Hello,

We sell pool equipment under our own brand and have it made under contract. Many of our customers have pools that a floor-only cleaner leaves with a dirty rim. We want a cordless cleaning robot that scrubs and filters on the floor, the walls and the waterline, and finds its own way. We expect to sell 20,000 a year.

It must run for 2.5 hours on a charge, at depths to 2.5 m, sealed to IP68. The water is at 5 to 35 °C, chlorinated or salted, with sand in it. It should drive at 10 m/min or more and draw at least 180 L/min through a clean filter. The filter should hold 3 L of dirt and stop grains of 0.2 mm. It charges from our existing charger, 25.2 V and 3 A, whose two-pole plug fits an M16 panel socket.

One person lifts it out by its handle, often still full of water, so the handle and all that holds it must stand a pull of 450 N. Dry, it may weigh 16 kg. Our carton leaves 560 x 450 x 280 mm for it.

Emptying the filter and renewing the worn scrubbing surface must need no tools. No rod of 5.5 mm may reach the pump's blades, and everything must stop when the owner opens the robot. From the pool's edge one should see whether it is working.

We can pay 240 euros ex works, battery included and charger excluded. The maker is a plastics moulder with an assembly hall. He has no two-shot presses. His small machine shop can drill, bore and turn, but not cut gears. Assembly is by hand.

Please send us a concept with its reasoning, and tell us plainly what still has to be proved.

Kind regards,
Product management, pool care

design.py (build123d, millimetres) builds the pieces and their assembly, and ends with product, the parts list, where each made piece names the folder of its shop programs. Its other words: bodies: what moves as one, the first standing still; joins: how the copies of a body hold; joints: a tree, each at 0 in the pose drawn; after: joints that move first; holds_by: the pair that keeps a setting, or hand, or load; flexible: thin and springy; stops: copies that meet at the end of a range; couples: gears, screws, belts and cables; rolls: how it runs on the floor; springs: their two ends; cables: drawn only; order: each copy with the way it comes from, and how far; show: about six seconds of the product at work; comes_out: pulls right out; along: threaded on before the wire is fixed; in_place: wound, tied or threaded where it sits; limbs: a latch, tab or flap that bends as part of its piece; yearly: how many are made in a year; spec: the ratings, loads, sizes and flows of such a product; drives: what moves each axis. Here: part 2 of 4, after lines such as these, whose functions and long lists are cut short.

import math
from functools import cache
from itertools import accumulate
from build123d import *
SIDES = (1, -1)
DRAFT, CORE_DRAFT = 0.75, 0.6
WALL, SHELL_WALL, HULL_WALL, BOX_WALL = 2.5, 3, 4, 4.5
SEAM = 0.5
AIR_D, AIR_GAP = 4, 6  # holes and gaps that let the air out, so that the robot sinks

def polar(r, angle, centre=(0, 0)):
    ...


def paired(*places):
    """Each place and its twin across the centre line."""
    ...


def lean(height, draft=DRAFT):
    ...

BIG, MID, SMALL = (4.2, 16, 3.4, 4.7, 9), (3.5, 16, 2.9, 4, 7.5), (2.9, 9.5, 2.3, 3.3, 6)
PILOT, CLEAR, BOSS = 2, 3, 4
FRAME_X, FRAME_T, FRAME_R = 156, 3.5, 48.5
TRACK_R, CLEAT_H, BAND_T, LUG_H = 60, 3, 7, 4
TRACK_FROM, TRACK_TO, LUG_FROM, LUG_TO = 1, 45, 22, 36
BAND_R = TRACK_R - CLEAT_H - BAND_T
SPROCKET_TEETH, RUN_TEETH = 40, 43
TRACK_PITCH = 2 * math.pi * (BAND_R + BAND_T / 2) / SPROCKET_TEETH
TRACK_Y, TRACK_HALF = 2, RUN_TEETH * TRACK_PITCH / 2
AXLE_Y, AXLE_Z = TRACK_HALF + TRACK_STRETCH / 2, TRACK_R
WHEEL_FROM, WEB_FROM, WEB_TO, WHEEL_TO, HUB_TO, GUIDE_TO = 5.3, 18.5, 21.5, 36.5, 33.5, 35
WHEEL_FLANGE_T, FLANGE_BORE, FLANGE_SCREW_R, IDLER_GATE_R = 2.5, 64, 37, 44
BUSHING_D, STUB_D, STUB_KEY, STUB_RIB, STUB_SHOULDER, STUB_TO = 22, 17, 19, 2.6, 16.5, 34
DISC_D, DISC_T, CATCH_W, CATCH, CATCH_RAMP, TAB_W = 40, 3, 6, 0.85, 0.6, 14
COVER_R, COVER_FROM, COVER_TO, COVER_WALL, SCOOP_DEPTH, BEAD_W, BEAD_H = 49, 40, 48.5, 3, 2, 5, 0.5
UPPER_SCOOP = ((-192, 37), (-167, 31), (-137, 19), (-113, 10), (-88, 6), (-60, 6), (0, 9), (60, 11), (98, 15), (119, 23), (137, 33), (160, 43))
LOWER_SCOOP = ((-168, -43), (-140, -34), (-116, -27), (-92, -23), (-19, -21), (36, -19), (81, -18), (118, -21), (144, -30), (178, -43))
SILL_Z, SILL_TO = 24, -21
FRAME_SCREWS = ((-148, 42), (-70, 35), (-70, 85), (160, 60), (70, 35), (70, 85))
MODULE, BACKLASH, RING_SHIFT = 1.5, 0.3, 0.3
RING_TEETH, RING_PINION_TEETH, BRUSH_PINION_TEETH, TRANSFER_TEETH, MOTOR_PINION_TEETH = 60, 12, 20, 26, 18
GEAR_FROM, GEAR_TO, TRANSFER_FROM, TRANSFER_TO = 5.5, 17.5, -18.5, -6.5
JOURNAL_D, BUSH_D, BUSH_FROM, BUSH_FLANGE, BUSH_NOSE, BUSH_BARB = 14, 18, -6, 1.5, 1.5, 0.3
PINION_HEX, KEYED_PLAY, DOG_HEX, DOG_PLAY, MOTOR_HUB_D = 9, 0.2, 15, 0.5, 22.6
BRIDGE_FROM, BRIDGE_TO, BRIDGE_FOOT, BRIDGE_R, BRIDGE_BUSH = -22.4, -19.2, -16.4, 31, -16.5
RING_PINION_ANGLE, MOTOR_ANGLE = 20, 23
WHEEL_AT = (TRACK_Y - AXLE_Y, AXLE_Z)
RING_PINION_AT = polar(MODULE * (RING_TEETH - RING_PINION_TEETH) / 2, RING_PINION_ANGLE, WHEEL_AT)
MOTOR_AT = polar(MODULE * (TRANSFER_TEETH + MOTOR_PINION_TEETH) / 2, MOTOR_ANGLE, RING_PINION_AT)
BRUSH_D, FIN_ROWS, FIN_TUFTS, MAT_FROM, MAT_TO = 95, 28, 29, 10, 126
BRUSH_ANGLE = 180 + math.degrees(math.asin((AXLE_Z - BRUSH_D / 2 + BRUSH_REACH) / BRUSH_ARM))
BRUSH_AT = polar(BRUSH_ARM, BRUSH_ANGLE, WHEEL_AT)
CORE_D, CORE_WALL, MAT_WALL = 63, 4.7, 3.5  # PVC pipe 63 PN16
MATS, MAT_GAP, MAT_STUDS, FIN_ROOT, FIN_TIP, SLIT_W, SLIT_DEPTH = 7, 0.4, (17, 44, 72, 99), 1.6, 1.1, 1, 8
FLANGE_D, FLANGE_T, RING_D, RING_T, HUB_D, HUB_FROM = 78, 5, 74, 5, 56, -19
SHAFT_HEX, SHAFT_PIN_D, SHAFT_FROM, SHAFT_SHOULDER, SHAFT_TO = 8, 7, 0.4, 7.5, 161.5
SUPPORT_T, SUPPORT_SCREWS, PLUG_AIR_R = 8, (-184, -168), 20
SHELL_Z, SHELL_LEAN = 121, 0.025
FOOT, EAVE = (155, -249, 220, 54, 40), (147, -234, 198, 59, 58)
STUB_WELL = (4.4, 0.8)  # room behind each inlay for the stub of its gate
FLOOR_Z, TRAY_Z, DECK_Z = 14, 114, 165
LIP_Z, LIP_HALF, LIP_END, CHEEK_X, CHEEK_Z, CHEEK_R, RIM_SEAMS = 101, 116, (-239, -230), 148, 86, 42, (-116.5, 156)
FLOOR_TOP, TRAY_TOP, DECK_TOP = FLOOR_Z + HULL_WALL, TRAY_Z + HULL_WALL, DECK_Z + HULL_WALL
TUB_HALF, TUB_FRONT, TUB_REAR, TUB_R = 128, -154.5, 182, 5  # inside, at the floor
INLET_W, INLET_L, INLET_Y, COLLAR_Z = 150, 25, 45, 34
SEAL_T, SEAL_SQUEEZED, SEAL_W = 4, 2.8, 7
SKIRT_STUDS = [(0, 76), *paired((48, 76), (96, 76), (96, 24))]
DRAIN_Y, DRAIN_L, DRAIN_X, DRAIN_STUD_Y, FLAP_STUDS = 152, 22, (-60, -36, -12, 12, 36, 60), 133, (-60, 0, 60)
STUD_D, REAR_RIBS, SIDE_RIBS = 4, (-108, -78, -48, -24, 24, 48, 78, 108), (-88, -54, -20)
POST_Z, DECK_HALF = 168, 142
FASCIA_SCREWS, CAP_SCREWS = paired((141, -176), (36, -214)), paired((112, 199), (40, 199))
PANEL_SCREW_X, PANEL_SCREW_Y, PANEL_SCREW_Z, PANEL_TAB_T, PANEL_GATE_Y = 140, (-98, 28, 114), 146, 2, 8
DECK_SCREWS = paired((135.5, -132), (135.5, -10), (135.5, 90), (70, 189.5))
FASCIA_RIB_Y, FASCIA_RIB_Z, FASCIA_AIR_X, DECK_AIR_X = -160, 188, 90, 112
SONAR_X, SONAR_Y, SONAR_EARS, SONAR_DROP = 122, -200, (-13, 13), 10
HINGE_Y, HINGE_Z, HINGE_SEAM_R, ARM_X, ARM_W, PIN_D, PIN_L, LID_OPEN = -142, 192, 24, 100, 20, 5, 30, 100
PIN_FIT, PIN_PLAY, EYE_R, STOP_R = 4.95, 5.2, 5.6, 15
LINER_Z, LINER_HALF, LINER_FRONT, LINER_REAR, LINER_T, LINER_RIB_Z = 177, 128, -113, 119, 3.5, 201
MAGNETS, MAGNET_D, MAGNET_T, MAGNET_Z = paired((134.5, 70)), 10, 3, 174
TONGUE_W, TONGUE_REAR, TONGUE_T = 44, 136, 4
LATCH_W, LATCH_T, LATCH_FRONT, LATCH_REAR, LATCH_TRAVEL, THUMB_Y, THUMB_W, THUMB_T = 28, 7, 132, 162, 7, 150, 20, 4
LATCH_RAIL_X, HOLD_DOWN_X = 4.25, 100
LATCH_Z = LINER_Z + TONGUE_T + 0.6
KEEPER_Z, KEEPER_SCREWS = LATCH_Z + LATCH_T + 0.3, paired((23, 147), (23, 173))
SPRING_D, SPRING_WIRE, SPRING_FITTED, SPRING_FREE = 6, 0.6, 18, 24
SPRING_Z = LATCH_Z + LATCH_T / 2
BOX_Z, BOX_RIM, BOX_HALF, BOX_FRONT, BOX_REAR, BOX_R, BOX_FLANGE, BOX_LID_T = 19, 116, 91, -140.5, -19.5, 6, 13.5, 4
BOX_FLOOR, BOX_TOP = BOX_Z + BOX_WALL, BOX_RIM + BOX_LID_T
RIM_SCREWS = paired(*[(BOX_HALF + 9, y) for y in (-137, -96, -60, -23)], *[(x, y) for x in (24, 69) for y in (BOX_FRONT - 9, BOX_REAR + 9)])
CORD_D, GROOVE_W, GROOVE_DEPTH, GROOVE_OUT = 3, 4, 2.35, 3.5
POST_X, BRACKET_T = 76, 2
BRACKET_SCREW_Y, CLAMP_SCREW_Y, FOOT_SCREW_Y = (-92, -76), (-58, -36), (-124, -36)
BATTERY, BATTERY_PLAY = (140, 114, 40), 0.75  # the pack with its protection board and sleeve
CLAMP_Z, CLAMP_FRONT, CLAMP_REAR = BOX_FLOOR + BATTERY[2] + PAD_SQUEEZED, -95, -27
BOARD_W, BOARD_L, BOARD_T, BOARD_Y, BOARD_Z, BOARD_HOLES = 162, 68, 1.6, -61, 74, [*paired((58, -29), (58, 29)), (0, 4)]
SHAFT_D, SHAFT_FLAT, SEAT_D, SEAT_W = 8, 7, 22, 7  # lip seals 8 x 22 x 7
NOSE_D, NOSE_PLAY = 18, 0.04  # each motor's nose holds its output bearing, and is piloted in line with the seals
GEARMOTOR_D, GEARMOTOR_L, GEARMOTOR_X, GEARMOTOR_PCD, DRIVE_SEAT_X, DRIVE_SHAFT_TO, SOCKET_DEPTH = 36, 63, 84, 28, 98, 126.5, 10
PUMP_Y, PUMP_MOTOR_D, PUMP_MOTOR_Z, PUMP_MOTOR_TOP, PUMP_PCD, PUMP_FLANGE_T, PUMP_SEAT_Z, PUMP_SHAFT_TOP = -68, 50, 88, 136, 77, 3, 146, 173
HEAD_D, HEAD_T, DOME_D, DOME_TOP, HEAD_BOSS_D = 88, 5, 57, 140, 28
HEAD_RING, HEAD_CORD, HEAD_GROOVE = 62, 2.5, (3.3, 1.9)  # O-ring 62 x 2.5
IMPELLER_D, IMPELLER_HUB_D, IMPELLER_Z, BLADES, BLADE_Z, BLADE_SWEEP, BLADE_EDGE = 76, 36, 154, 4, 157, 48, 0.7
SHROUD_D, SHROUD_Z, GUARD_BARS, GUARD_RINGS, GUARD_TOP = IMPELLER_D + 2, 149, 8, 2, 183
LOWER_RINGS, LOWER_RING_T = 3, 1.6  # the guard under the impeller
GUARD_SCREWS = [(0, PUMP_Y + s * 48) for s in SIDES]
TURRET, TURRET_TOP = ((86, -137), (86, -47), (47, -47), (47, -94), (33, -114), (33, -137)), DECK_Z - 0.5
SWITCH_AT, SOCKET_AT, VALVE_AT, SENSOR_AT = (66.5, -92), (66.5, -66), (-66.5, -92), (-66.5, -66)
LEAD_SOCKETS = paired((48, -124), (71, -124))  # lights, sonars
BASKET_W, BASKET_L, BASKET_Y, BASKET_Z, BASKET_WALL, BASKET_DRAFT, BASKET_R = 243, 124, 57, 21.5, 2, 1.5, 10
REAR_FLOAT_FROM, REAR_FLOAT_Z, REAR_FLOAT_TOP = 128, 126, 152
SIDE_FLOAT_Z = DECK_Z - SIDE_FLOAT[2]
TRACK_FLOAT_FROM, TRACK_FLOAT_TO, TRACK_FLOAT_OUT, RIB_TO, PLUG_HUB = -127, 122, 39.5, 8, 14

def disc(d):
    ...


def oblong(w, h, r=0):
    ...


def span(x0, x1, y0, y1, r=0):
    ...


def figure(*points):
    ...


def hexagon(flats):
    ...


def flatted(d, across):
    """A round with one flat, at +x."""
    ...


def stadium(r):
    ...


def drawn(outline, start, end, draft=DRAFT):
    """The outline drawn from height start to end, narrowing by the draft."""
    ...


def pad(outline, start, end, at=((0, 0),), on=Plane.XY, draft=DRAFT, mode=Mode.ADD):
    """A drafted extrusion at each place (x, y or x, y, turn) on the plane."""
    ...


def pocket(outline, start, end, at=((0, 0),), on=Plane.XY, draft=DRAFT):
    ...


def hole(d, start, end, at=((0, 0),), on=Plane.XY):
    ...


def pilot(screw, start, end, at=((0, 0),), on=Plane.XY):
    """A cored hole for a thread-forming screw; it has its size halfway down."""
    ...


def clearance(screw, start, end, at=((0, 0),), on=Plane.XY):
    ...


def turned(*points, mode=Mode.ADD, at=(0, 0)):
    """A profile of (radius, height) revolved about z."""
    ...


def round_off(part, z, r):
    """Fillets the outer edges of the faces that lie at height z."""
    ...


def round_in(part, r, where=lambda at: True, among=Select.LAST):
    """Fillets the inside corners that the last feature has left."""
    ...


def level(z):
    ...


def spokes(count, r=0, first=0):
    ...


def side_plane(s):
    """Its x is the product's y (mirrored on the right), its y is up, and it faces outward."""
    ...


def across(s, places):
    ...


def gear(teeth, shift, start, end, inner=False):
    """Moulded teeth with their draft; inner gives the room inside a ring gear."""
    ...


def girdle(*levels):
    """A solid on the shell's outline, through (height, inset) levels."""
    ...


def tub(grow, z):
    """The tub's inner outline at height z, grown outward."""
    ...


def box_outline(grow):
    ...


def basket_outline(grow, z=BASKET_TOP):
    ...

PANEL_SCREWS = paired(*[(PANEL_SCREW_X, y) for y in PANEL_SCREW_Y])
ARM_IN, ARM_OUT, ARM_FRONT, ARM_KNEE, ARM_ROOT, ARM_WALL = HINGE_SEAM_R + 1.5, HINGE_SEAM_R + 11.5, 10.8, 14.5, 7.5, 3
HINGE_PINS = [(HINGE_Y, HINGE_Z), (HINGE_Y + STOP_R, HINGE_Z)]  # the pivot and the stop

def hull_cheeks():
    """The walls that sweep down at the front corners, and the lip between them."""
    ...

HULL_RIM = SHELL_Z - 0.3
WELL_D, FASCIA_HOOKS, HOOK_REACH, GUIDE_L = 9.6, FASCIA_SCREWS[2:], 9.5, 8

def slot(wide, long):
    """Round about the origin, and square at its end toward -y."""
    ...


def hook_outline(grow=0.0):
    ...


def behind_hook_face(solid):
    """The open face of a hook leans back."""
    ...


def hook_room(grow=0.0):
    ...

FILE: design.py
def make_hull():
    with BuildPart() as p:
        pad(tub(HULL_WALL, TRAY_Z + 1), TRAY_Z + 1, FLOOR_Z)
        round_off(p, FLOOR_Z, 5)
        add(girdle((TRAY_Z, 1.2), (HULL_RIM - 2.5, 0.2), (HULL_RIM, -0.3)))
        round_in(p, HULL_WALL / 2, level(TRAY_Z))
        add(girdle((HULL_RIM - 1, SHELL_WALL + 0.4), (SHELL_Z + 2.5, SHELL_WALL + 0.6)))
        add(girdle((TRAY_TOP, SHELL_WALL + 2.4), (SHELL_Z + 3, SHELL_WALL + 2.1)), mode=Mode.SUBTRACT)
        round_in(p, HULL_WALL / 2, level(TRAY_TOP))
        add(hull_cheeks())
        for s in SIDES:  # the shell's seams run on through the rim
            seam = figure(*[(s * (FOOT[0] + x), z) for x, z in ((-1.7, TRAY_Z - 0.1), (-0.3, SHELL_Z), (2, SHELL_Z), (2, TRAY_Z - 0.1))])
            for y in RIM_SEAMS:
                pocket(seam, -y - SEAM, -y + SEAM, on=Plane.XZ, draft=0)
        pad(tub(HULL_WALL + 0.2, TRAY_TOP), TRAY_TOP, DECK_Z)
        round_in(p, HULL_WALL / 2, level(TRAY_TOP))
        pocket(oblong(4, 12), HULL_RIM, HULL_RIM - 0.5, paired((FOOT[0] - 0.5, PANEL_GATE_Y)), draft=0)  # room for the stub of each panel's gate
        for x, y in FASCIA_HOOKS:  # open in front: the fascia hooks in
            add(behind_hook_face(drawn(hook_outline(), TRAY_TOP, POST_Z)).translate((x, y, 0)))
            add(hook_room().translate((x, y, 0)), mode=Mode.SUBTRACT)
        for places, top in ((FASCIA_SCREWS[:2], POST_Z), (CAP_SCREWS, POST_Z - 4)):
            pad(disc(WELL_D + 5.4), TRAY_TOP, top, places)
            if places is CAP_SCREWS:
                round_in(p, 1.5)
            pocket(disc(WELL_D + 0.6), TRAY_Z, top - HULL_WALL, places)
            clearance(BIG, top - HULL_WALL, top, places)
        pocket(slot(BIG[CLEAR], HOOK_REACH), POST_Z - HULL_WALL, POST_Z, FASCIA_HOOKS, draft=-CORE_DRAFT)
        pad(oblong(6, 2.6), TRAY_TOP, PANEL_SCREW_Z - 1, [(x - math.copysign(6, x), y) for x, y in PANEL_SCREWS])
        for places, top in ((DECK_SCREWS, DECK_Z), (PANEL_SCREWS, PANEL_SCREW_Z)):
            pad(disc(BIG[BOSS] + 1), TRAY_TOP, top, places, draft=CORE_DRAFT)
            pilot(BIG, top, top - 16, places)
            pocket(disc(4.2), TRAY_Z - HULL_WALL / 2, top - 18.5, places, draft=CORE_DRAFT)
        ears = paired(*[(SONAR_X + e, SONAR_Y) for e in SONAR_EARS])
        pad(disc(SMALL[BOSS] + 0.5), TRAY_TOP, TRAY_TOP + 8, ears)
        pilot(SMALL, TRAY_Z, TRAY_Z + 9, ears)
        pocket(oblong(14, 22, 6), TRAY_TOP, TRAY_Z, paired((SONAR_X, SONAR_Y)))  # they pass the sonars' plugs
        clearance(MID, TRAY_Z, TRAY_TOP, [(0, y) for y in SUPPORT_SCREWS])
        for s in SIDES:
            on = side_plane(s)
            add([drawn(span(s * y - 1.5, s * y + 1.5, z, TRAY_Z + 1), TUB_HALF + 2, FRAME_X - 4, CORE_DRAFT).moved(on.location) for y, z in (*FRAME_SCREWS[1::3], FRAME_SCREWS[3])])
            round_in(p, 1.5, lambda at: at.Z > FRAME_SCREWS[3][1] + 1 and abs(at.X) < FRAME_X - 5)
            pad(disc(BIG[BOSS] + 1), TUB_HALF + 2, FRAME_X, across(s, FRAME_SCREWS), on)
            round_in(p, 1.2)
            pilot(BIG, FRAME_X, TUB_HALF + 5, across(s, FRAME_SCREWS), on)
            pocket(disc(MOTOR_HUB_D + 1.6), TUB_HALF + 6, TUB_HALF - 1, across(s, [MOTOR_AT]), on)
        room = drawn(tub(0, DECK_Z), DECK_Z, FLOOR_TOP)
        add(room.fillet(2, room.edges().group_by(Axis.Z)[0]), mode=Mode.SUBTRACT)
        # Ribs lead the sealed box down onto its feet, with 0.15 of play.
        grow = BOX_WALL - lean(BOX_RIM - BOX_FLOOR, 1) + 0.15 - lean(BOX_FLOOR - FLOOR_TOP, 2) + GUIDE_L / 2
        guides = paired(*[(BOX_HALF + grow, y) for y in FOOT_SCREW_Y], *[(POST_X, y, 90) for y in (BOX_FRONT - grow, BOX_REAR + grow)])
        pad(oblong(GUIDE_L, 3.4), FLOOR_TOP, FLOOR_TOP + 14, guides, draft=2)
        round_in(p, 1)
        pad(oblong(INLET_W + 8.4, INLET_L + 8.4, 6.5), FLOOR_TOP, COLLAR_Z, [(0, INLET_Y)])
        round_in(p, HULL_WALL / 2)
        pocket(oblong(INLET_W + 0.6, INLET_L + 0.6, 2.6), FLOOR_Z, COLLAR_Z, [(0, INLET_Y)])
        pad(span(-2.1, 2.1, REAR_FLOAT_FROM + 10, TUB_REAR + 2.8), FLOOR_TOP, REAR_FLOAT_Z, [(x, 0) for x in REAR_RIBS], draft=CORE_DRAFT)  # they tie the floor between its drains, and carry the float
        round_in(p, 1.5, lambda at: at.Z < REAR_FLOAT_Z - 1)
        pad(span(-8.5, 8.5, -2.1, 2.1), FLOOR_TOP, SIDE_FLOAT_Z - 1, paired(*[(TUB_HALF - 5.5, y) for y in SIDE_RIBS]), draft=CORE_DRAFT)  # they back the walls that carry the frames
        round_in(p, 1.5, lambda at: at.Z < SIDE_FLOAT_Z - 2)
        pocket(oblong(18, DRAIN_L, 3), FLOOR_TOP + 2, FLOOR_Z, [(x, DRAIN_Y) for x in DRAIN_X])
        pocket(disc(STUD_D), FLOOR_TOP, FLOOR_Z, [*SKIRT_STUDS, *[(x, DRAIN_STUD_Y) for x in FLAP_STUDS]])
        feet = paired(*[(POST_X, y) for y in FOOT_SCREW_Y])
        pad(disc(14), FLOOR_TOP, BOX_Z, feet, draft=10)
        pocket(disc(9), FLOOR_Z, BOX_Z - HULL_WALL, feet)
        clearance(MID, BOX_Z - HULL_WALL, BOX_Z, feet)
    return p.part


WELL = (ARM_W + 1.4, HINGE_Y - ARM_FRONT - 0.7, HINGE_Y + ARM_OUT + 1.5, HINGE_Z - ARM_OUT - 1.5)
LUG_T = 4.2
LUGS = paired(*[(ARM_X + s * (WELL[0] + LUG_T) / 2, HINGE_Y) for s in SIDES])


def deck_moulding():
    """Closes the tub, and carries pump shroud, basket, hinge and latch."""
    with BuildPart() as p:
        pad(span(-DECK_HALF, DECK_HALF, TUB_FRONT - 6, TUB_REAR - 20, 10), DECK_Z, DECK_TOP)
        pad(span(-TUB_HALF - 5, TUB_HALF + 5, 0, TUB_REAR + 5, 10), DECK_Z, DECK_TOP)
        pad(oblong(14, 14, 5), DECK_Z, DECK_TOP, DECK_SCREWS[-2:])
        grow = lean(DECK_Z - FLOOR_TOP) - 0.15  # four ribs centre the deck in the tub, and so the shroud on the impeller
        ribs = [(0, BASKET_Y + s * (BASKET_L / 2 + 4)) for s in SIDES]
        pad(oblong(2 * (TUB_HALF + grow), 2.4), DECK_Z, DECK_Z - 12, ribs)
        pocket(oblong(AIR_GAP, 4), DECK_Z - 12, DECK_Z, paired(*[(DECK_AIR_X, y) for _, y in ribs]))  # they let the air forward
        pad(oblong(160, 2.4), DECK_Z, DECK_Z - 12, [(0, TUB_REAR + grow - 1.2), (0, TUB_FRONT - grow + 1.2)])
        pad(disc(SHROUD_D + 6), DECK_Z, SHROUD_Z, [(0, PUMP_Y)])
        pocket(disc(SHROUD_D), SHROUD_Z, DECK_TOP, [(0, PUMP_Y)], draft=-DRAFT)
        # The lower guard keeps a rod from the blades when the basket is out.
        step = (SHROUD_D - IMPELLER_HUB_D + 2 * LOWER_RING_T) / (LOWER_RINGS + 1)
        for k in range(1, LOWER_RINGS + 2):
            pad(disc(SHROUD_D - k * step + 2 * LOWER_RING_T), SHROUD_Z, SHROUD_Z + WALL, [(0, PUMP_Y)])
            pocket(disc(SHROUD_D - k * step if k <= LOWER_RINGS else HEAD_BOSS_D + 2), SHROUD_Z, SHROUD_Z + WALL, [(0, PUMP_Y)], draft=-DRAFT)
        pad(span(HEAD_BOSS_D / 2 + 2, SHROUD_D / 2 + 1, -0.9, 0.9), SHROUD_Z, SHROUD_Z + WALL, [(0, PUMP_Y, turn) for *_, turn in spokes(GUARD_BARS)])
        pad(disc(SMALL[BOSS] + 0.5), DECK_Z, DECK_Z - 7.5, GUARD_SCREWS)
        pilot(SMALL, DECK_TOP, DECK_Z - 5, GUARD_SCREWS)
        pocket(basket_outline(0.4), DECK_TOP, DECK_Z, [(0, BASKET_Y)])
        pocket(span(-15, 15, SWITCH_AT[1] - 14, SOCKET_AT[1] + 15, 14), DECK_TOP, DECK_Z, [(SWITCH_AT[0], 0)])
        pocket(disc(17.5), DECK_TOP, DECK_Z, [VALVE_AT, *LEAD_SOCKETS])  # they also let the air out from under the deck
        wells = paired((ARM_X, 0))
        pad(span(-WELL[0] / 2 - WALL, WELL[0] / 2 + WALL, WELL[1] - WALL, WELL[2] + WALL, 3), DECK_Z, WELL[3] - WALL, wells)
        pocket(span(-WELL[0] / 2, WELL[0] / 2, WELL[1], WELL[2], 0.5), DECK_TOP, WELL[3], wells)
        for x, y in LUGS:
            lug = figure((y - 13, DECK_TOP), (y + STOP_R + 8, DECK_TOP), (y + STOP_R + EYE_R, HINGE_Z + EYE_R), (y - 5, HINGE_Z + EYE_R))
            add(drawn(lug.fillet_2d(4, lug.vertices().group_by(Axis.Y)[-1]), -6, 6, 0).moved(Plane.YZ.offset(x).location)
                .intersect(drawn(oblong(LUG_T, 60), DECK_TOP, HINGE_Z + 7, CORE_DRAFT).translate((x, y, 0))).solids())
        pad(disc(MAGNET_D + 4), DECK_TOP, MAGNET_Z, MAGNETS)
        pocket(disc(MAGNET_D + 0.2), MAGNET_Z, MAGNET_Z - MAGNET_T - 0.2, MAGNETS)
        pocket(disc(MAGNET_D - 1), DECK_Z, DECK_TOP + 0.3, MAGNETS)
        back = LATCH_REAR + SPRING_FITTED
        pad(span(-1.4, 1.4, TONGUE_REAR + 3, back + 1), DECK_TOP, KEEPER_Z, paired((LATCH_W / 2 + 1.6, 0)), draft=CORE_DRAFT)
        pad(span(-1.3, 1.3, TONGUE_REAR + 3, LATCH_REAR + LATCH_TRAVEL - 2), DECK_TOP, LATCH_Z, paired((LATCH_RAIL_X, 0)))
        pad(span(-1.2, 1.2, LATCH_REAR + LATCH_TRAVEL + 1, back + 1), DECK_TOP, KEEPER_Z, paired((SPRING_D / 2 + 1.5, 0)))
        pad(span(-LATCH_W / 2 - 2, LATCH_W / 2 + 2, back - lean(SPRING_Z - SPRING_D / 2 - DECK_TOP), back + 2.6), DECK_TOP, KEEPER_Z)
        pad(oblong(SPRING_D + 2, 2.2), DECK_TOP, SPRING_Z - SPRING_D / 2 - 0.2, [(0, LATCH_REAR + LATCH_TRAVEL + 3)])
        pad(disc(MID[BOSS] + 0.5), DECK_TOP, KEEPER_Z, KEEPER_SCREWS)
        pad(oblong(5, 2), DECK_TOP, KEEPER_Z - 1, [(x - math.copysign(4.8, x), y) for x, y in KEEPER_SCREWS])
        pilot(MID, KEEPER_Z, DECK_TOP, KEEPER_SCREWS)
        clearance(BIG, DECK_Z, DECK_TOP, DECK_SCREWS)
    return p.part


def make_deck():
    with BuildPart() as p:
        add(deck_moulding())
        hole(PIN_FIT, -ARM_X - PIN_L, ARM_X + PIN_L, HINGE_PINS, Plane.YZ)
    return p.part


def make_impeller_guard():
    """Leads the flow up to the lid. Its slots, under 5 wide, stop a child's finger, and its cap covers the hub."""
    top, eye, ring_t = LINER_Z - 0.6, IMPELLER_HUB_D + 3, 1.6
    step = (SHROUD_D - eye - 4 + 2 * ring_t) / (GUARD_RINGS + 1)
    with BuildPart() as p:
        pad(oblong(12, 2 * (GUARD_SCREWS[0][1] - PUMP_Y) + 10, 5), DECK_TOP, DECK_TOP + WALL)
        pad(disc(SHROUD_D + 2 * WALL), DECK_TOP, top)
        pocket(disc(SHROUD_D), DECK_TOP, top, draft=-DRAFT)
        for k in range(1, GUARD_RINGS + 1):
            pad(disc(SHROUD_D - k * step + 2 * ring_t), DECK_TOP, top - 1)
            pocket(disc(SHROUD_D - k * step), DECK_TOP, top, draft=-DRAFT)
        pad(span(eye / 2, SHROUD_D / 2 + 1, -0.9, 0.9), DECK_TOP, top - 1, spokes(GUARD_BARS))
        pad(disc(eye + 4), DECK_TOP, GUARD_TOP)
        round_off(p, GUARD_TOP, 2.5)
        pocket(disc(eye), DECK_TOP, GUARD_TOP - 2)
        round_in(p, 1, level(GUARD_TOP - 2))
        hole(3, GUARD_TOP - 2, GUARD_TOP, [(10, 0)])  # lets the air out
        hole(SMALL[CLEAR], DECK_TOP, top, [(0, y - PUMP_Y) for _, y in GUARD_SCREWS])
    return p.part


SEAL = (INLET_W + 2 * SEAL_W, INLET_L + 2 * SEAL_W, 2 + SEAL_W)


def make_inlet_seal():
    """Lies on the inlet's collar, so that no dirt passes the basket by."""
    with BuildPart() as p:
        pad(oblong(*SEAL), 0, SEAL_T, draft=0)
        pocket(oblong(SEAL[0] - 2 * SEAL_W, SEAL[1] - 2 * SEAL_W, SEAL[2] - SEAL_W), 0, SEAL_T, draft=0)
    return p.part


# Track sets. Their z points outward from the frame's inner face.

AXLES = [WHEEL_AT, (TRACK_Y + AXLE_Y, AXLE_Z)]
BUSHES = [BRUSH_AT, RING_PINION_AT, MOTOR_AT]
GUIDE_R, ROOT_R = BAND_R - LUG_H - 0.7, BAND_R - LUG_H - 0.3
BRIDGE_ANGLE = MOTOR_ANGLE + 90
BRIDGE_POSTS = [polar(s * BRIDGE_R, BRIDGE_ANGLE, RING_PINION_AT) for s in SIDES]
FLANGE_SCREWS = [at[:2] for at in spokes(4, FLANGE_SCREW_R)]


def hub_root():
    """The fillets on both sides of the hub's wall."""
    with BuildPart() as p:
        pad(disc(HUB_D + 6), 0, FRAME_T / 2, [(*BRUSH_AT, BRUSH_ANGLE)])
        pad(disc(HUB_D), 0, HUB_FROM, [(*BRUSH_AT, BRUSH_ANGLE)])
        pocket(disc(HUB_D - 5.4), HUB_FROM, 0, [(*BRUSH_AT, BRUSH_ANGLE)])
        round_in(p, 1.4, level(0), Select.ALL)
    return p.part


def make_left_frame():
    """Carries both wheels and all gears of one side, and the black hub of the brush."""
    with BuildPart() as p:
        pad(stadium(FRAME_R), 0, FRAME_T, [(TRACK_Y, AXLE_Z)])
        pad(disc(HUB_D), 0, HUB_FROM, [(*BRUSH_AT, BRUSH_ANGLE)])
        pocket(disc(HUB_D - 5.4), HUB_FROM, 0, [(*BRUSH_AT, BRUSH_ANGLE)])
        add(hub_root().intersect(drawn(stadium(FRAME_R - 0.3), HUB_FROM, FRAME_T, 0).translate((TRACK_Y, AXLE_Z, 0))).solids())
        for feature, grow, draft in ((pad, 2.7, CORE_DRAFT), (pocket, 0.9, -CORE_DRAFT)):  # a wall that keeps fingers and leaves out of the mesh
            for at, teeth in ((RING_PINION_AT, TRANSFER_TEETH), (MOTOR_AT, MOTOR_PINION_TEETH)):
                feature(disc(MODULE * (teeth + 2) + 2 * grow), 0, TRANSFER_FROM - 0.2, [at], draft=draft)
            round_in(p, 1, level(0))
        pad(disc(MID[BOSS] + 0.4), 0, BRIDGE_FOOT, BRIDGE_POSTS, draft=CORE_DRAFT)
        pad(oblong(6, 2.2), 0, BRIDGE_FOOT + 3, [(*polar(s * (BRIDGE_R - 5.2), BRIDGE_ANGLE, RING_PINION_AT), BRIDGE_ANGLE) for s in SIDES], draft=CORE_DRAFT)
        pilot(MID, BRIDGE_FOOT, 0, BRIDGE_POSTS)
        pad(oblong(286, 3), FRAME_T, GUIDE_TO, [(TRACK_Y, AXLE_Z + s * (GUIDE_R - 1.5)) for s in SIDES], draft=CORE_DRAFT)
        round_in(p, FRAME_T / 2)
        pad(span(-155, 175, -1.6, 1.6), 0, SILL_TO, [(0, SILL_Z)], draft=CORE_DRAFT)  # a sill that stiffens the frame against the track's pull
        round_in(p, FRAME_T / 2)
        pad(oblong(2.6, 2 * GUIDE_R - 3), FRAME_T, RIB_TO, [(y, AXLE_Z) for y in (-96, -44, 14, 44, 96)], draft=CORE_DRAFT)
        round_in(p, 1.4, level(FRAME_T))
        pad(oblong(192, 2.6), FRAME_T, RIB_TO, [(0, AXLE_Z)], draft=CORE_DRAFT)
        round_in(p, 1.2, level(FRAME_T))
        pad(disc(10), FRAME_T, STUB_TO, AXLES, draft=CORE_DRAFT)
        pad(oblong(BUSHING_D + 1, STUB_RIB + 0.4), FRAME_T, STUB_SHOULDER, [(*a, turn) for a in AXLES for turn in (0, 90)], draft=CORE_DRAFT)
        round_in(p, 1.5, level(FRAME_T))
        pad(oblong(STUB_D, STUB_RIB), STUB_SHOULDER, STUB_TO, [(*a, 90) for a in AXLES], draft=CORE_DRAFT)
        pad(oblong(STUB_KEY, STUB_RIB), STUB_SHOULDER, STUB_TO - 3.5, AXLES, draft=CORE_DRAFT)
        pilot(BIG, STUB_TO, STUB_TO - 16, AXLES)
        pocket(disc(3.9), -1.5, STUB_TO - 18.5, AXLES)
        pad(disc(BUSH_D + 6), 0, BUSH_FROM + BUSH_NOSE, BUSHES)
        round_in(p, 1.5)
        pocket(disc(BUSH_D), FRAME_T, BUSH_FROM, BUSHES, draft=CORE_DRAFT)
        pad(disc(14.5), 0, -3, FRAME_SCREWS[1:4:2])
        pocket(disc(BIG[BOSS] + 0.9), -3, 0, FRAME_SCREWS[1:4:2])
        clearance(BIG, 0, FRAME_T, FRAME_SCREWS)
    return p.part


def make_right_frame():
    with BuildPart() as p:
        add(mirror(make_left_frame(), Plane.YZ, mode=Mode.PRIVATE))
    return p.part


def wheel(ring_gear):
    root, tip = ROOT_R, BAND_R - 0.1
    with BuildPart() as p:
        pad(disc(2 * BAND_R), WEB_TO, WHEEL_FROM, draft=CORE_DRAFT)
        if ring_gear:
            add(gear(RING_TEETH, RING_SHIFT, WHEEL_FROM, WEB_FROM, inner=True), mode=Mode.SUBTRACT)
        else:
            pocket(disc(2 * BAND_R - 6.4), WHEEL_FROM, WEB_FROM)
            round_in(p, 1.6)
            pad(span(IDLER_GATE_R - 2, BAND_R - 2, -1.8, 1.8, 1), WEB_FROM + 1, WHEEL_FROM, draft=CORE_DRAFT)  # it takes the gate, clear of the track
            round_in(p, 1)
        pad(disc(2 * root), WEB_TO, WHEEL_TO, draft=CORE_DRAFT)
        pad(figure((root - 1, -1.9), (tip, -1.35), (tip, 1.35), (root - 1, 1.9)), WEB_TO, WHEEL_TO, spokes(SPROCKET_TEETH, 0, 180 / SPROCKET_TEETH), draft=CORE_DRAFT)
        pocket(disc(2 * root - 4.4), WHEEL_TO, WEB_TO, draft=CORE_DRAFT)
        round_in(p, 1.2, lambda at: math.hypot(at.X, at.Y) < root - 1)
        pad(disc(BUSHING_D + 6.4), WEB_TO, HUB_TO)
        round_in(p, 1.5)
        pad(disc(SMALL[BOSS] + 1), WEB_TO, WHEEL_TO, FLANGE_SCREWS, draft=CORE_DRAFT)
        pad(span(FLANGE_SCREW_R, root - 1.5, -1.2, 1.2), WEB_TO, HUB_TO, spokes(4))
        pilot(SMALL, WHEEL_TO, WEB_TO + 1, FLANGE_SCREWS)
        pad(span(BUSHING_D / 2 + 1, root - 1.5, -1, 1), WEB_TO, HUB_TO - 4, [(0, 0, 90 * k + a) for k in range(4) for a in (-13, 13)])
        with BuildSketch() as window:
            Circle(39)
            Circle(20, mode=Mode.SUBTRACT)
            add(figure((0, 0), polar(60, 21), polar(60, 69)), mode=Mode.INTERSECT)
            fillet(window.vertices(), 4)
        pocket(window.face(), WEB_FROM, WEB_TO, spokes(4), draft=0)
        pocket(disc(BUSHING_D + 0.3), WEB_FROM, HUB_TO, draft=CORE_DRAFT)
    return p.part


def make_drive_wheel():
    return wheel(True)


def make_idler():
    return wheel(False)


def make_wheel_flange():
    """Goes on after the track, whose teeth then run between it and the wheel's drum."""
    top, spigot = WHEEL_TO + WHEEL_FLANGE_T, ROOT_R - 2.35
    with BuildPart() as p:
        turned((FLANGE_BORE / 2, WHEEL_TO), (spigot - 2, WHEEL_TO), (spigot - 1.8, WHEEL_TO - 2), (spigot - 0.4, WHEEL_TO - 2), (spigot, WHEEL_TO), (BAND_R - 2, WHEEL_TO),
               (BAND_R - 0.3, WHEEL_TO + 0.7), (BAND_R - 0.3, top), (FLANGE_BORE / 2, top))
        hole(SMALL[CLEAR], WHEEL_TO, top, FLANGE_SCREWS)
    return p.part


def make_wheel_bushing():
    """Its keyways take the stub's ribs and the disc's lugs."""
    tip = BUSHING_D / 2 - lean(STUB_TO - WEB_FROM, CORE_DRAFT)
    with BuildPart() as p:
        turned((0, STUB_SHOULDER), (12.7, STUB_SHOULDER), (12.7, WEB_FROM - 0.3), (BUSHING_D / 2, WEB_FROM - 0.3),
               (tip, STUB_TO - 0.8), (tip - 0.4, STUB_TO), (0, STUB_TO))
        pocket(disc(STUB_D + 0.15), STUB_SHOULDER, STUB_TO, draft=CORE_DRAFT)
        pocket(oblong(STUB_KEY + 0.15, STUB_RIB + 0.2), STUB_SHOULDER, STUB_TO, draft=CORE_DRAFT)
    return p.part


def make_wheel_disc():
    with BuildPart() as p:
        turned((BIG[CLEAR] / 2, 0), (DISC_D / 2, 0), (DISC_D / 2, DISC_T - 1), (DISC_D / 2 - 1, DISC_T), (BIG[CLEAR] / 2, DISC_T))
        pad(oblong(3, STUB_RIB - 0.4), 0, -3, spokes(2, STUB_KEY / 2 - 1.8), draft=0)
        for s in SIDES:  # catches for the side cover, with a ramp each way
            pad(figure(*[(s * (DISC_D / 2 + r), z) for r, z in ((-1, -CATCH_RAMP), (0, -CATCH_RAMP), (CATCH, 0), (CATCH, 0.3), (-0.3, 2), (-1, 2))]), -CATCH_W / 2, CATCH_W / 2, on=Plane.YZ, draft=0)
    return p.part


def make_gear_bush():
    """Its bead snaps out behind the frame's boss."""
    bore, r, top, less = JOURNAL_D / 2 + 0.15, BUSH_D / 2, FRAME_T + BUSH_FLANGE, lean(FRAME_T - BUSH_FROM - BUSH_NOSE, CORE_DRAFT)
    bead, neck = r - less + BUSH_BARB + 0.05, BUSH_FROM + BUSH_NOSE - 0.1
    with BuildPart() as p:
        turned((bore - less - 0.04, BUSH_FROM), (r - 0.4, BUSH_FROM), (bead, neck - 0.4), (bead, neck - 0.1), (r - less, neck), (r, FRAME_T),
               (r + 1.5, FRAME_T), (r + 1.5, top), (bore + 0.5, top), (bore, top - 0.5))
    return p.part


PINION_END = TRANSFER_FROM + WALL + STUB_WELL[1]  # short of its socket's floor, which leaves room for the gate's stub


def make_ring_pinion():
    """Turns the ring gear; its hexagon takes the transfer gear, which is screwed against the journal's shoulder."""
    with BuildPart() as p:
        add(gear(RING_PINION_TEETH, RING_SHIFT, GEAR_FROM, GEAR_TO))
        pad(disc(JOURNAL_D), GEAR_FROM, TRANSFER_TO, draft=CORE_DRAFT)
        pad(hexagon(PINION_HEX), TRANSFER_TO, PINION_END, draft=CORE_DRAFT)
        pocket(disc(8.6), GEAR_TO, TRANSFER_TO + 3)
        pilot(SMALL, PINION_END, TRANSFER_TO + 3)
    return p.part


def make_transfer_gear():
    """Its hub is the second journal of the ring pinion's shaft, and runs in the bridge."""
    web, shoulder = TRANSFER_TO - WALL, BRIDGE_BUSH + FRAME_T + BUSH_FLANGE + 0.3
    with BuildPart() as p:
        add(gear(TRANSFER_TEETH, 0, TRANSFER_TO, TRANSFER_FROM))
        pocket(disc(30), TRANSFER_FROM, web)
        pad(disc(JOURNAL_D + 3), web, shoulder)
        pad(disc(JOURNAL_D), shoulder, BRIDGE_FROM + 0.4, draft=CORE_DRAFT)
        pocket(hexagon(PINION_HEX + KEYED_PLAY), TRANSFER_TO, TRANSFER_FROM + WALL, draft=CORE_DRAFT)
        pocket(disc(8.6), BRIDGE_FROM + 0.4, TRANSFER_FROM)
        hole(SMALL[CLEAR], TRANSFER_FROM, TRANSFER_TO)
    return p.part


def make_gear_bridge():
    """Spans the transfer gear and carries its inner bush; two posts of the frame locate it."""
    ends, seat = paired((BRIDGE_R, 0)), BRIDGE_BUSH + FRAME_T
    with BuildPart() as p:
        pad(oblong(2 * BRIDGE_R, 11), BRIDGE_FROM, BRIDGE_TO)
        pad(disc(BUSH_D + 10), BRIDGE_FROM, BRIDGE_TO)
        pad(disc(BUSH_D + 6), BRIDGE_TO, seat)
        pad(disc(12.4), BRIDGE_FROM, BRIDGE_FOOT + 2, ends)
        pocket(disc(BUSH_D), seat, BRIDGE_FROM, draft=CORE_DRAFT)
        pocket(disc(BUSH_D + 2), BRIDGE_FROM, BRIDGE_BUSH + BUSH_FROM + BUSH_NOSE)
        pocket(disc(MID[BOSS] + 0.3), BRIDGE_FOOT + 2, BRIDGE_FOOT, ends, draft=2)
        pocket(disc(7.4), BRIDGE_FROM, BRIDGE_FOOT - 3, ends)
        hole(MID[CLEAR], BRIDGE_FROM, BRIDGE_FOOT, ends)
    return p.part


DOG_L = SOCKET_DEPTH + 0.5
SOCKET_FLOOR = DRIVE_SHAFT_TO - FRAME_X + 0.3


def make_drive_dog():
    """Steel on the flat of the motor's shaft; its hexagon turns the pinion."""
    with BuildPart() as p:
        outline = hexagon(DOG_HEX)
        pad(outline.fillet_2d(1, outline.vertices()), 0, DOG_L, draft=0)
        pocket(flatted(SHAFT_D + 0.06, SHAFT_FLAT + 0.06), 0, DOG_L, draft=0)
    return p.part


def make_motor_pinion():
    """Its hub reaches through the hull and floats on the dog, which takes up what motor and frame stand out of line; its bush keeps it there."""
    mouth = SOCKET_FLOOR - SOCKET_DEPTH
    with BuildPart() as p:
        add(gear(MOTOR_PINION_TEETH, 0, TRANSFER_FROM, TRANSFER_TO))
        pad(disc(MOTOR_HUB_D), TRANSFER_FROM, mouth, draft=CORE_DRAFT)
        pad(disc(JOURNAL_D - 0.2), TRANSFER_TO, FRAME_T, draft=CORE_DRAFT)
        pocket(hexagon(DOG_HEX + DOG_PLAY), mouth, SOCKET_FLOOR, draft=CORE_DRAFT)
        pocket(hexagon(DOG_HEX + DOG_PLAY + 1), mouth, mouth + 0.6, draft=41)
        pocket(disc(DOG_HEX), SOCKET_FLOOR, TRANSFER_TO - WALL, draft=CORE_DRAFT)
        pocket(disc(8.6), FRAME_T, TRANSFER_TO)
    return p.part


def make_brush_pinion():
    with BuildPart() as p:
        add(gear(BRUSH_PINION_TEETH, RING_SHIFT, GEAR_FROM, GEAR_TO))
        pad(disc(JOURNAL_D), GEAR_FROM, BUSH_FROM - 3, draft=CORE_DRAFT)
        pocket(disc(21.5), GEAR_TO, GEAR_FROM + 3)
        pocket(hexagon(SHAFT_HEX + 0.24), BUSH_FROM - 3, SHAFT_TO - FRAME_X, draft=CORE_DRAFT)
        hole(3, GEAR_FROM, GEAR_TO)
    return p.part


def track_stations(step, first=0.0):
    """Places on the wheels' centre line, each turned to look outward, at every step pitches round the loop."""
    half, out = RUN_TEETH + SPROCKET_TEETH // 2, []
    for k in range(0, 2 * half, step):
        back, at = divmod(k + first, half)
        y, turn = -TRACK_HALF + min(at, RUN_TEETH) * TRACK_PITCH, 90 - max(at - RUN_TEETH, 0) * 360 / SPROCKET_TEETH
        out.append((-y, 0, turn + 180) if back else (y, 0, turn))
    return out


def make_track():
    outer = BAND_R + BAND_T
    with BuildPart() as p:
        pad(stadium(outer), TRACK_FROM, TRACK_TO, draft=0)
        pocket(stadium(BAND_R), TRACK_FROM, TRACK_TO, draft=0)
        cleat = Solid.make_loft([span(-w, w, TRACK_FROM + e, TRACK_TO - e).outer_wire().moved(Plane.YZ.offset(r).location)
                                 for r, w, e in ((outer - 0.5, 3.6, 0.6), (TRACK_R, 2.3, 2.4))], ruled=True)
        add([cleat.moved(Location((y, z, 0), turn)) for y, z, turn in track_stations(2)])
        pad(figure((BAND_R + 0.5, -2.4), (BAND_R + 0.5, 2.4), (BAND_R - LUG_H, 1.3), (BAND_R - LUG_H, -1.3)), LUG_FROM, LUG_TO, track_stations(1), draft=0)
    return p.part


def scoop(edge, sink):
    """A shallow hollow in the side cover, between a wavy edge and the rim."""
    rim = math.copysign(COVER_R - 6, edge[0][1])
    wires = []
    for z, length, depth, back in ((COVER_TO + 0.3, 1, 1, 0), (COVER_TO - SCOOP_DEPTH, 0.9, 0.74, 0.09)):
        wave = [Vector(y * length, rim * (1 - back) + (h - rim) * depth, z - sink) for y, h in edge]
        corner = [] if edge[0][1] == rim else [Vector((edge[0][0] + 14) * length, rim * (1 - back), z - sink)]
        rest = [wave[-1], *corner, wave[0]]
        wires.append(Wire([Edge.make_spline(wave, parameters=[y for y, _ in edge]), *map(Edge.make_line, rest, rest[1:])]))
    return Solid.make_loft(wires, ruled=True)


def cover_body(wall=0.0):
    sink = wall or BEAD_H
    with BuildPart() as p:
        pad(stadium(COVER_R - wall), COVER_FROM, COVER_TO - wall, [(TRACK_Y, 0)], draft=2)
        round_off(p, COVER_TO - wall, 4 - wall)
        if not wall:  # a bead stands round the face
            pocket(stadium(COVER_R - BEAD_W + 0.3), COVER_TO, COVER_TO - BEAD_H, [(TRACK_Y, 0)], draft=30)
        add([scoop(UPPER_SCOOP, sink), scoop(LOWER_SCOOP, sink)], mode=Mode.SUBTRACT)
    return p.part


TAB_R, TAB_LEDGE = DISC_D / 2 + 0.15, STUB_TO - CATCH_RAMP


def tab_window(y, s):
    return drawn(oblong(CATCH_W + 2, 3), -s * (TAB_R + 2), -s * (TAB_R - 0.5)).moved(Plane.XZ.location * Pos(y, TAB_LEDGE + 1.5))

def make_left_cover():
    inside, r, tip = COVER_TO - COVER_WALL, TAB_R, TAB_LEDGE - 2.6
    with BuildPart() as p:
        add(cover_body())
        add(cover_body(COVER_WALL), mode=Mode.SUBTRACT)
        pad(oblong(2 * (AXLE_Y - BAND_R), 1.6), inside, TRACK_FLOAT_OUT + 0.3, [(TRACK_Y, 0)])
        for y, _ in AXLES:
            pad(oblong(1.6, 12), inside, STUB_TO + DISC_T + 0.2, [(y + s * 12, 0) for s in SIDES])
            for s in SIDES:
                tab = figure(*[(s * v, z) for v, z in ((r - lean(inside - TAB_LEDGE), inside), (r + 1.5, inside), (r + 1.3, tip), (r + 0.7, tip), (r, tip + 1.4))])
                add(drawn(tab, y - TAB_W, y + TAB_W, 0).moved(Plane.YZ.location).intersect(drawn(oblong(TAB_W, 2 * COVER_R), inside, tip).translate((y, 0, 0))).solids())
                add(tab_window(y, s), mode=Mode.SUBTRACT)
    return p.part


def make_right_cover():
    with BuildPart() as p:
        add(mirror(make_left_cover(), Plane.YZ, mode=Mode.PRIVATE))
    return p.part


# Brush

MAT_L, SPACER_FROM, SPACER_FACE = MAT_TO - MAT_FROM, MAT_TO + WALL, MAT_TO + FLANGE_T + RING_T - 0.5
MAT_TURNS, CORE_TURN = [360 * k / MATS for k in range(MATS)], 270


def make_brush_mat():
    """One of the strips that clothe a brush half. Its studs pull out of the core, so that a worn strip is changed in place."""
    # The rows of bristles are soft rubber fins, slit into tufts
    base, tip, rows = CORE_D / 2 + MAT_WALL, BRUSH_D / 2, FIN_ROWS // MATS
    half = 180 / MATS - math.degrees(MAT_GAP / CORE_D)
    with BuildPart() as fin:
        pad(figure((base - 1, -FIN_ROOT / 2), (tip, -FIN_TIP / 2), (tip, FIN_TIP / 2), (base - 1, FIN_ROOT / 2)), 0, MAT_L, draft=0)
        slit = figure((tip + 0.1, -SLIT_W / 2 - 0.15), (tip + 0.1, SLIT_W / 2 + 0.15), (tip - SLIT_DEPTH, SLIT_W / 2), (tip - SLIT_DEPTH, -SLIT_W / 2))
        pocket(slit, -3, 3, [(0, MAT_L * k / FIN_TUFTS) for k in range(1, FIN_TUFTS)], Plane.XZ, 0)
    with BuildPart() as stud:
        studs([(0, 0)], CORE_WALL + 1.1)
    with BuildPart() as p:
        pad(disc(2 * base), 0, MAT_L, draft=0)
        hole(CORE_D, 0, MAT_L)
        pad(figure((0, 0), polar(tip, -half), polar(tip, half)), 0, MAT_L, draft=0, mode=Mode.INTERSECT)
        add([fin.part.rotate(Axis.Z, (k - (rows - 1) / 2) * 360 / FIN_ROWS) for k in range(rows)])
        add([stud.part.moved(Plane((CORE_D / 2 + 1, 0, z), z_dir=(-1, 0, 0)).location) for z in MAT_STUDS])
    return p.part


def make_brush_core():
    with BuildPart() as p:
        pad(disc(CORE_D), 0, MAT_L, draft=0)
        hole(CORE_D - 2 * CORE_WALL, 0, MAT_L)
        for turn in MAT_TURNS:
            hole(STUD_D, 0, CORE_D, [(0, z) for z in MAT_STUDS], Plane((0, 0, 0), (*polar(1, turn + 90), 0), (*polar(1, turn), 0)))
    return p.part


def make_end_plug():
    bore, relief = CORE_D - 2 * CORE_WALL, 1.2
    with BuildPart() as p:
        pad(disc(FLANGE_D), 0, -FLANGE_T, draft=2)
        hole(RING_D - 3, -FLANGE_T, -WALL)
        round_in(p, 1)
        pad(disc(CORE_D), -WALL, -WALL - relief, draft=45)
        pocket(disc(bore - 4.6), -WALL - relief, -WALL, draft=45)
        pocket(disc(bore + 4 * relief + 2), 0, -relief, draft=45)  # the spigot's fillet lies under the end of the core
        pad(disc(bore - 0.06 + 2 * lean(relief, 1)), -relief, 12, draft=1)
        round_in(p, relief, lambda at: math.hypot(at.X, at.Y) < bore / 2 + 0.1)
        pocket(disc(bore - 4.6), 12, 0)
        round_in(p, WALL / 2, level(0))
        pad(disc(14.5), 0, PLUG_HUB)
        round_in(p, WALL / 2)
        pad(span(6, bore / 2 - 1.5, -0.8, 0.8), 0, 10, spokes(6))
        round_in(p, 0.8, lambda at: at.Z < 9)
        pocket(hexagon(SHAFT_HEX + 0.28), -WALL, PLUG_HUB, draft=CORE_DRAFT)
        hole(AIR_D, -WALL, 0, spokes(6, PLUG_AIR_R, 30))  # they flood and drain the core
    return p.part


def make_brush_ring():
    r = RING_D / 2
    with BuildPart() as p:
        turned((r - 3.5, 0.2 - WALL), (r - 2, 0.2 - WALL), (r - 1.56, 1 - WALL), (r - 1.56, 0), (r, 0), (r - 0.1, RING_T), (r - 3.7, RING_T))
        round_off(p, RING_T, 2.5)
    return p.part


def make_brush_spacer():
    """The black face inside the turquoise ring. Its sleeve takes the brush's outward thrust to the end of its bush."""
    end = FRAME_X + BUSH_FROM - 0.4
    with BuildPart() as p:
        pad(disc(RING_D - 8), SPACER_FACE - WALL, SPACER_FACE)
        pad(disc(SHAFT_HEX + 6.5), SPACER_FACE - WALL, SPACER_FROM)
        pad(disc(BUSH_D + 1.4), SPACER_FACE, end)
        pocket(disc(JOURNAL_D + 0.8), end, SPACER_FACE)
        round_in(p, WALL / 2, among=Select.ALL)
        pocket(hexagon(SHAFT_HEX + 0.4), SPACER_FACE, SPACER_FROM, draft=CORE_DRAFT)
    return p.part


def make_brush_shaft():
    with BuildPart() as p:
        pad(hexagon(SHAFT_HEX), SHAFT_SHOULDER, SHAFT_TO, draft=0)
        turned((3.8, SHAFT_TO), (5, SHAFT_TO), (5, SHAFT_TO - 1.2), mode=Mode.SUBTRACT)
        turned((0, SHAFT_FROM), (SHAFT_PIN_D / 2 - 0.5, SHAFT_FROM), (SHAFT_PIN_D / 2, SHAFT_FROM + 0.5), (SHAFT_PIN_D / 2, SHAFT_SHOULDER), (0, SHAFT_SHOULDER))
    return p.part


def make_centre_support():
    """The turquoise ring between the brush halves; its arm hangs from the hull."""
    y, z = BRUSH_AT
    front, rear = SUPPORT_SCREWS[0] - 5, SUPPORT_SCREWS[1] + 5
    arm = figure((front, z + 20), (y + 32, z - 4), (rear, z + 14), (rear, TRAY_Z), (front, TRAY_Z))
    with BuildPart() as p:
        for s in SIDES:
            pad(disc(RING_D), 0, s * SUPPORT_T / 2, [BRUSH_AT], draft=3)
            round_off(p, s * SUPPORT_T / 2, 1.2)
            pocket(disc(RING_D - 7), s * SUPPORT_T / 2, s * 1.5, [BRUSH_AT])
            pad(disc(13.5), 0, s * (SHAFT_SHOULDER - 0.4), [BRUSH_AT])
            pad(arm, 0, s * 1.75)
        for at in SUPPORT_SCREWS:
            pad(disc(MID[BOSS]), -TRAY_Z, 17 - TRAY_Z, [(at, 0)], Plane.XZ, 0)
            pilot(MID, -TRAY_Z, 14.5 - TRAY_Z, [(at, 0)], Plane.XZ)
        for s in SIDES:
            pocket(disc(SHAFT_PIN_D + 0.2), 0, s * SUPPORT_T, [BRUSH_AT], draft=-CORE_DRAFT)
    return p.part


# Sealed box

BOX_POSTS = paired(*[(POST_X, y) for y in sorted({*BRACKET_SCREW_Y, *CLAMP_SCREW_Y, *FOOT_SCREW_Y})])
BOX_FEET = paired(*[(POST_X, y) for y in FOOT_SCREW_Y])
BOX_Y = (BOX_FRONT + BOX_REAR) / 2
SEAT_END = 2 * SEAT_W + 0.6


def make_box():
    with BuildPart() as p:
        pad(box_outline(BOX_WALL), BOX_RIM, BOX_Z, draft=1)
        round_off(p, BOX_Z, 4)
        pad(box_outline(BOX_FLANGE), BOX_RIM, BOX_RIM - 4.2)
        round_in(p, 2)
        pad(disc(MID[BOSS]), BOX_RIM - 4, BOX_RIM - 16, RIM_SCREWS)
        pad(oblong(6, 2.4), BOX_RIM - 4, BOX_RIM - 15, [(x - math.copysign(5, x), y) if abs(x) > BOX_HALF else (x, y - math.copysign(5, y - BOX_Y), 90) for x, y in RIM_SCREWS])
        pilot(MID, BOX_RIM, BOX_RIM - 13.5, RIM_SCREWS)
        for s in SIDES:
            on, at = side_plane(s), across(s, [MOTOR_AT])
            pad(disc(SEAT_D + 7.4), BOX_HALF + 1, DRIVE_SEAT_X + SEAT_END, at, on)
            round_in(p, 1)
            hole(SEAT_D, DRIVE_SEAT_X, DRIVE_SEAT_X + SEAT_END, at, on)
            pocket(disc(SEAT_D + 1), DRIVE_SEAT_X + SEAT_END, DRIVE_SEAT_X + SEAT_END - 0.6, at, on, 42)
            hole(NOSE_D, DRIVE_SEAT_X, BOX_HALF - 2, at, on)
        pocket(box_outline(0), BOX_RIM, BOX_FLOOR, draft=1)
        round_in(p, BOX_WALL / 2, level(BOX_FLOOR))
        add(drawn(box_outline(GROOVE_OUT + GROOVE_W / 2), BOX_RIM - GROOVE_DEPTH, BOX_RIM, 0).cut(drawn(box_outline(GROOVE_OUT - GROOVE_W / 2), BOX_RIM - 3, BOX_RIM, 0)), mode=Mode.SUBTRACT)
        pad(disc(MID[BOSS] + 1.3), BOX_FLOOR, CLAMP_Z, BOX_POSTS, draft=CORE_DRAFT)
        round_in(p, 1.5)
        ribs = BOX_HALF - BATTERY[0] / 2 - BATTERY_PLAY + 0.2
        pad(oblong(ribs, 2.6), BOX_FLOOR, CLAMP_Z - 6, [(math.copysign(BOX_HALF - ribs / 2 + 0.2, x), y) for x, y in BOX_POSTS], draft=CORE_DRAFT)
        round_in(p, 1, lambda at: abs(at.X) > POST_X + 3 and at.Z < CLAMP_Z - 7)
        pad(oblong(3, 4), BOX_FLOOR, CLAMP_Z - 6, [(x, BOX_Y + s * (BATTERY[1] / 2 + BATTERY_PLAY + 2)) for x in (-45, 0, 45) for s in SIDES], draft=CORE_DRAFT)
        pilot(MID, CLAMP_Z, CLAMP_Z - 18, BOX_POSTS)
        pilot(MID, BOX_Z, CLAMP_Z - 21, BOX_POSTS)
    return p.part


def make_box_gasket():
    with BuildPart() as p:
        path = box_outline(GROOVE_OUT).outer_wire()
        with BuildSketch(Plane(origin=path @ 0, z_dir=path % 0)):
            Circle(CORD_D / 2)
        sweep(path=path)
    return p.part


PUMP = [(0, PUMP_Y)]
PUMP_HOLES = [at[:2] for at in spokes(4, PUMP_PCD / 2, 45)]
PUMP_SCREWS = [(x, PUMP_Y + y) for x, y in PUMP_HOLES]
HEAD_Z = BOX_RIM - HEAD_T


def turret(s, less=0.0):
    """The plan of a hollow turret on the box's lid."""
    outline = figure(*[(s * x, y) for x, y in TURRET])
    outline = outline.fillet_2d(8, outline.vertices())
    return Face(outline.outer_wire().offset_2d(-less)) if less else outline


def make_box_lid():
    """Its two turrets reach up to the deck. Switch, sockets and valve stand in their roofs, with their backs in the dry; the robot's lid opens on them."""
    roof, (groove_w, groove_depth), groove_d = TURRET_TOP - BOX_LID_T, HEAD_GROOVE, HEAD_RING + 2 * HEAD_CORD + 0.2
    with BuildPart() as p:
        pad(box_outline(BOX_FLANGE), BOX_RIM, BOX_TOP)
        pad(box_outline(-0.15), BOX_RIM, BOX_RIM - 3, draft=3)
        pocket(box_outline(-2.5), BOX_RIM - 3, BOX_RIM, draft=3)
        round_in(p, 1.2)
        pad(turret(1), BOX_TOP, TURRET_TOP, draft=1)
        round_in(p, BOX_LID_T / 2)
        pad(turret(-1), BOX_TOP, TURRET_TOP, draft=1)
        round_in(p, BOX_LID_T / 2)
        round_off(p, TURRET_TOP, 4)
        for long, y in ((2 * TURRET[-1][0] + 4, -124), (2 * TURRET[0][0], BOX_REAR - 6)):
            pad(oblong(long, 2.4), BOX_TOP, BOX_TOP + 6, [(0, y)])
            round_in(p, 1.2, lambda at: at.Z < BOX_TOP + 5)
        pad(disc(groove_d + 1), BOX_TOP, BOX_TOP + 2, PUMP, draft=20)
        pad(disc(MID[BOSS] + 0.5), BOX_TOP, BOX_RIM + 14.5, PUMP_SCREWS)
        pilot(MID, BOX_RIM, BOX_RIM + 11.5, PUMP_SCREWS)
        pocket(disc(DOME_D + 0.8), BOX_RIM, BOX_TOP + 2, PUMP)
        add(drawn(disc(groove_d), BOX_RIM, BOX_RIM + groove_depth, 0).cut(drawn(disc(groove_d - 2 * groove_w), BOX_RIM, BOX_TOP, 0)).translate((0, PUMP_Y, 0)), mode=Mode.SUBTRACT)
        for s in SIDES:
            pocket(turret(s, BOX_LID_T - 0.2), BOX_RIM, roof, draft=1)
            round_in(p, 1.3, level(roof))
        for d, places in ((16.2, [SWITCH_AT, SOCKET_AT]), (12.2, [VALVE_AT]), (10.2, LEAD_SOCKETS)):  # for M16, M12 and M10
            pocket(disc(d), roof, TURRET_TOP, places, draft=-CORE_DRAFT)
        clearance(MID, BOX_RIM, BOX_TOP, RIM_SCREWS)
    return p.part


def make_pump_head():
    """Stands through the lid into the pump's inflow, which takes the motor's heat from it."""
    top, inside, r = PUMP_SEAT_Z + SEAT_END, PUMP_MOTOR_D / 2 + 0.4, DOME_D / 2
    with BuildPart() as p:
        turned((inside, HEAD_Z), (HEAD_D / 2, HEAD_Z), (HEAD_D / 2, BOX_RIM), (r, BOX_RIM), (r, DOME_TOP), (HEAD_BOSS_D / 2, DOME_TOP), (HEAD_BOSS_D / 2, top),
               (SEAT_D / 2 + 0.5, top), (SEAT_D / 2, top - 0.6), (SEAT_D / 2, PUMP_SEAT_Z), (NOSE_D / 2, PUMP_SEAT_Z), (NOSE_D / 2, PUMP_MOTOR_TOP + 0.5), (inside, PUMP_MOTOR_TOP + 0.5))
        rim = lambda z, radius: [e for e in p.edges().filter_by(GeomType.CIRCLE) if abs(e.arc_center.Z - z) + abs(e.radius - radius) < 1e-3]
        fillet(rim(DOME_TOP, r), 3)
        fillet(rim(DOME_TOP, HEAD_BOSS_D / 2) + rim(PUMP_MOTOR_TOP + 0.5, inside), 1)
        hole(MID[CLEAR] + 0.3, HEAD_Z, BOX_RIM, PUMP_HOLES)
    return p.part


def make_head_seal():
    with BuildPart() as p:
        Torus((HEAD_RING + HEAD_CORD) / 2, HEAD_CORD / 2)
    return p.part


BRACKET_HALF, BRACKET_FOOT, BRACKET_R = GEARMOTOR_D / 2 + 0.5, 15, 2
BRACKET_BASE = CLAMP_Z - MOTOR_AT[1]
BRACKET_REAR = BRACKET_SCREW_Y[-1] + 7 - MOTOR_AT[0]
BRACKET_FRONT = BRACKET_SCREW_Y[0] - 7 - MOTOR_AT[0]
BRACKET_WEB = ((BRACKET_REAR, BRACKET_BASE + 9), (BRACKET_HALF - 3, BRACKET_HALF), (-BRACKET_HALF, BRACKET_HALF), (-BRACKET_HALF, BRACKET_BASE + 5), (BRACKET_FRONT, BRACKET_BASE + 5))
MOTOR_HOLES = [polar(GEARMOTOR_PCD / 2, 45 + 90 * k) for k in range(4)]


def make_left_bracket():
    """A torque arm: its web is screwed to the gearbox's face, and its foot to two posts behind the motor, whose nose alone sets the axis."""
    bend, outer = BRACKET_BASE + BRACKET_T + BRACKET_R, BRACKET_T + BRACKET_R
    with BuildPart() as p:
        pad(figure((BRACKET_FRONT, bend), (BRACKET_REAR, bend), *BRACKET_WEB), 0, BRACKET_T, draft=0)
        with BuildSketch(Plane.YZ.offset(BRACKET_FRONT)):
            with Locations((bend, -BRACKET_R)):
                Circle(outer)
                Circle(BRACKET_R, mode=Mode.SUBTRACT)
            add(span(BRACKET_BASE - 1, bend, -BRACKET_R, outer), mode=Mode.INTERSECT)
            add(span(BRACKET_BASE, BRACKET_BASE + BRACKET_T, -BRACKET_FOOT, -BRACKET_R))
        extrude(amount=BRACKET_REAR - BRACKET_FRONT)
        hole(NOSE_D + 0.5, 0, BRACKET_T)
        hole(3.3, 0, BRACKET_T, MOTOR_HOLES)
        hole(MID[CLEAR], -BRACKET_BASE, -BRACKET_BASE - BRACKET_T, [(y - MOTOR_AT[0], POST_X - GEARMOTOR_X) for y in BRACKET_SCREW_Y], Plane.XZ)
    return p.part


def make_right_bracket():
    with BuildPart() as p:
        add(mirror(make_left_bracket(), Plane.YZ, mode=Mode.PRIVATE))
    return p.part


BOARD_SCREWS = [(x, BOARD_Y + y) for x, y in BOARD_HOLES]
CLAMP_SCREWS = paired(*[(POST_X, y) for y in CLAMP_SCREW_Y])


def make_battery_clamp():
    top, half = CLAMP_Z + WALL, GEARMOTOR_X - BRACKET_FOOT - 2
    with BuildPart() as p:
        pad(span(-half, half, CLAMP_FRONT, CLAMP_REAR, 4), CLAMP_Z, top, draft=0)
        pad(span(-POST_X - 5, POST_X + 5, CLAMP_SCREW_Y[0] - 6, CLAMP_SCREW_Y[1] + 6, 4), CLAMP_Z, top, draft=0)
        pad(oblong(2 * POST_X - 12, 1.6), top, top + 2.5, [(0, y) for y in (CLAMP_SCREW_Y[0] + 6, CLAMP_SCREW_Y[1] - 6)])
        pad(disc(SMALL[BOSS]), top, BOARD_Z, BOARD_SCREWS)
        pilot(SMALL, BOARD_Z, CLAMP_Z, BOARD_SCREWS)
        hole(MID[CLEAR], CLAMP_Z, top, CLAMP_SCREWS)
    return p.part
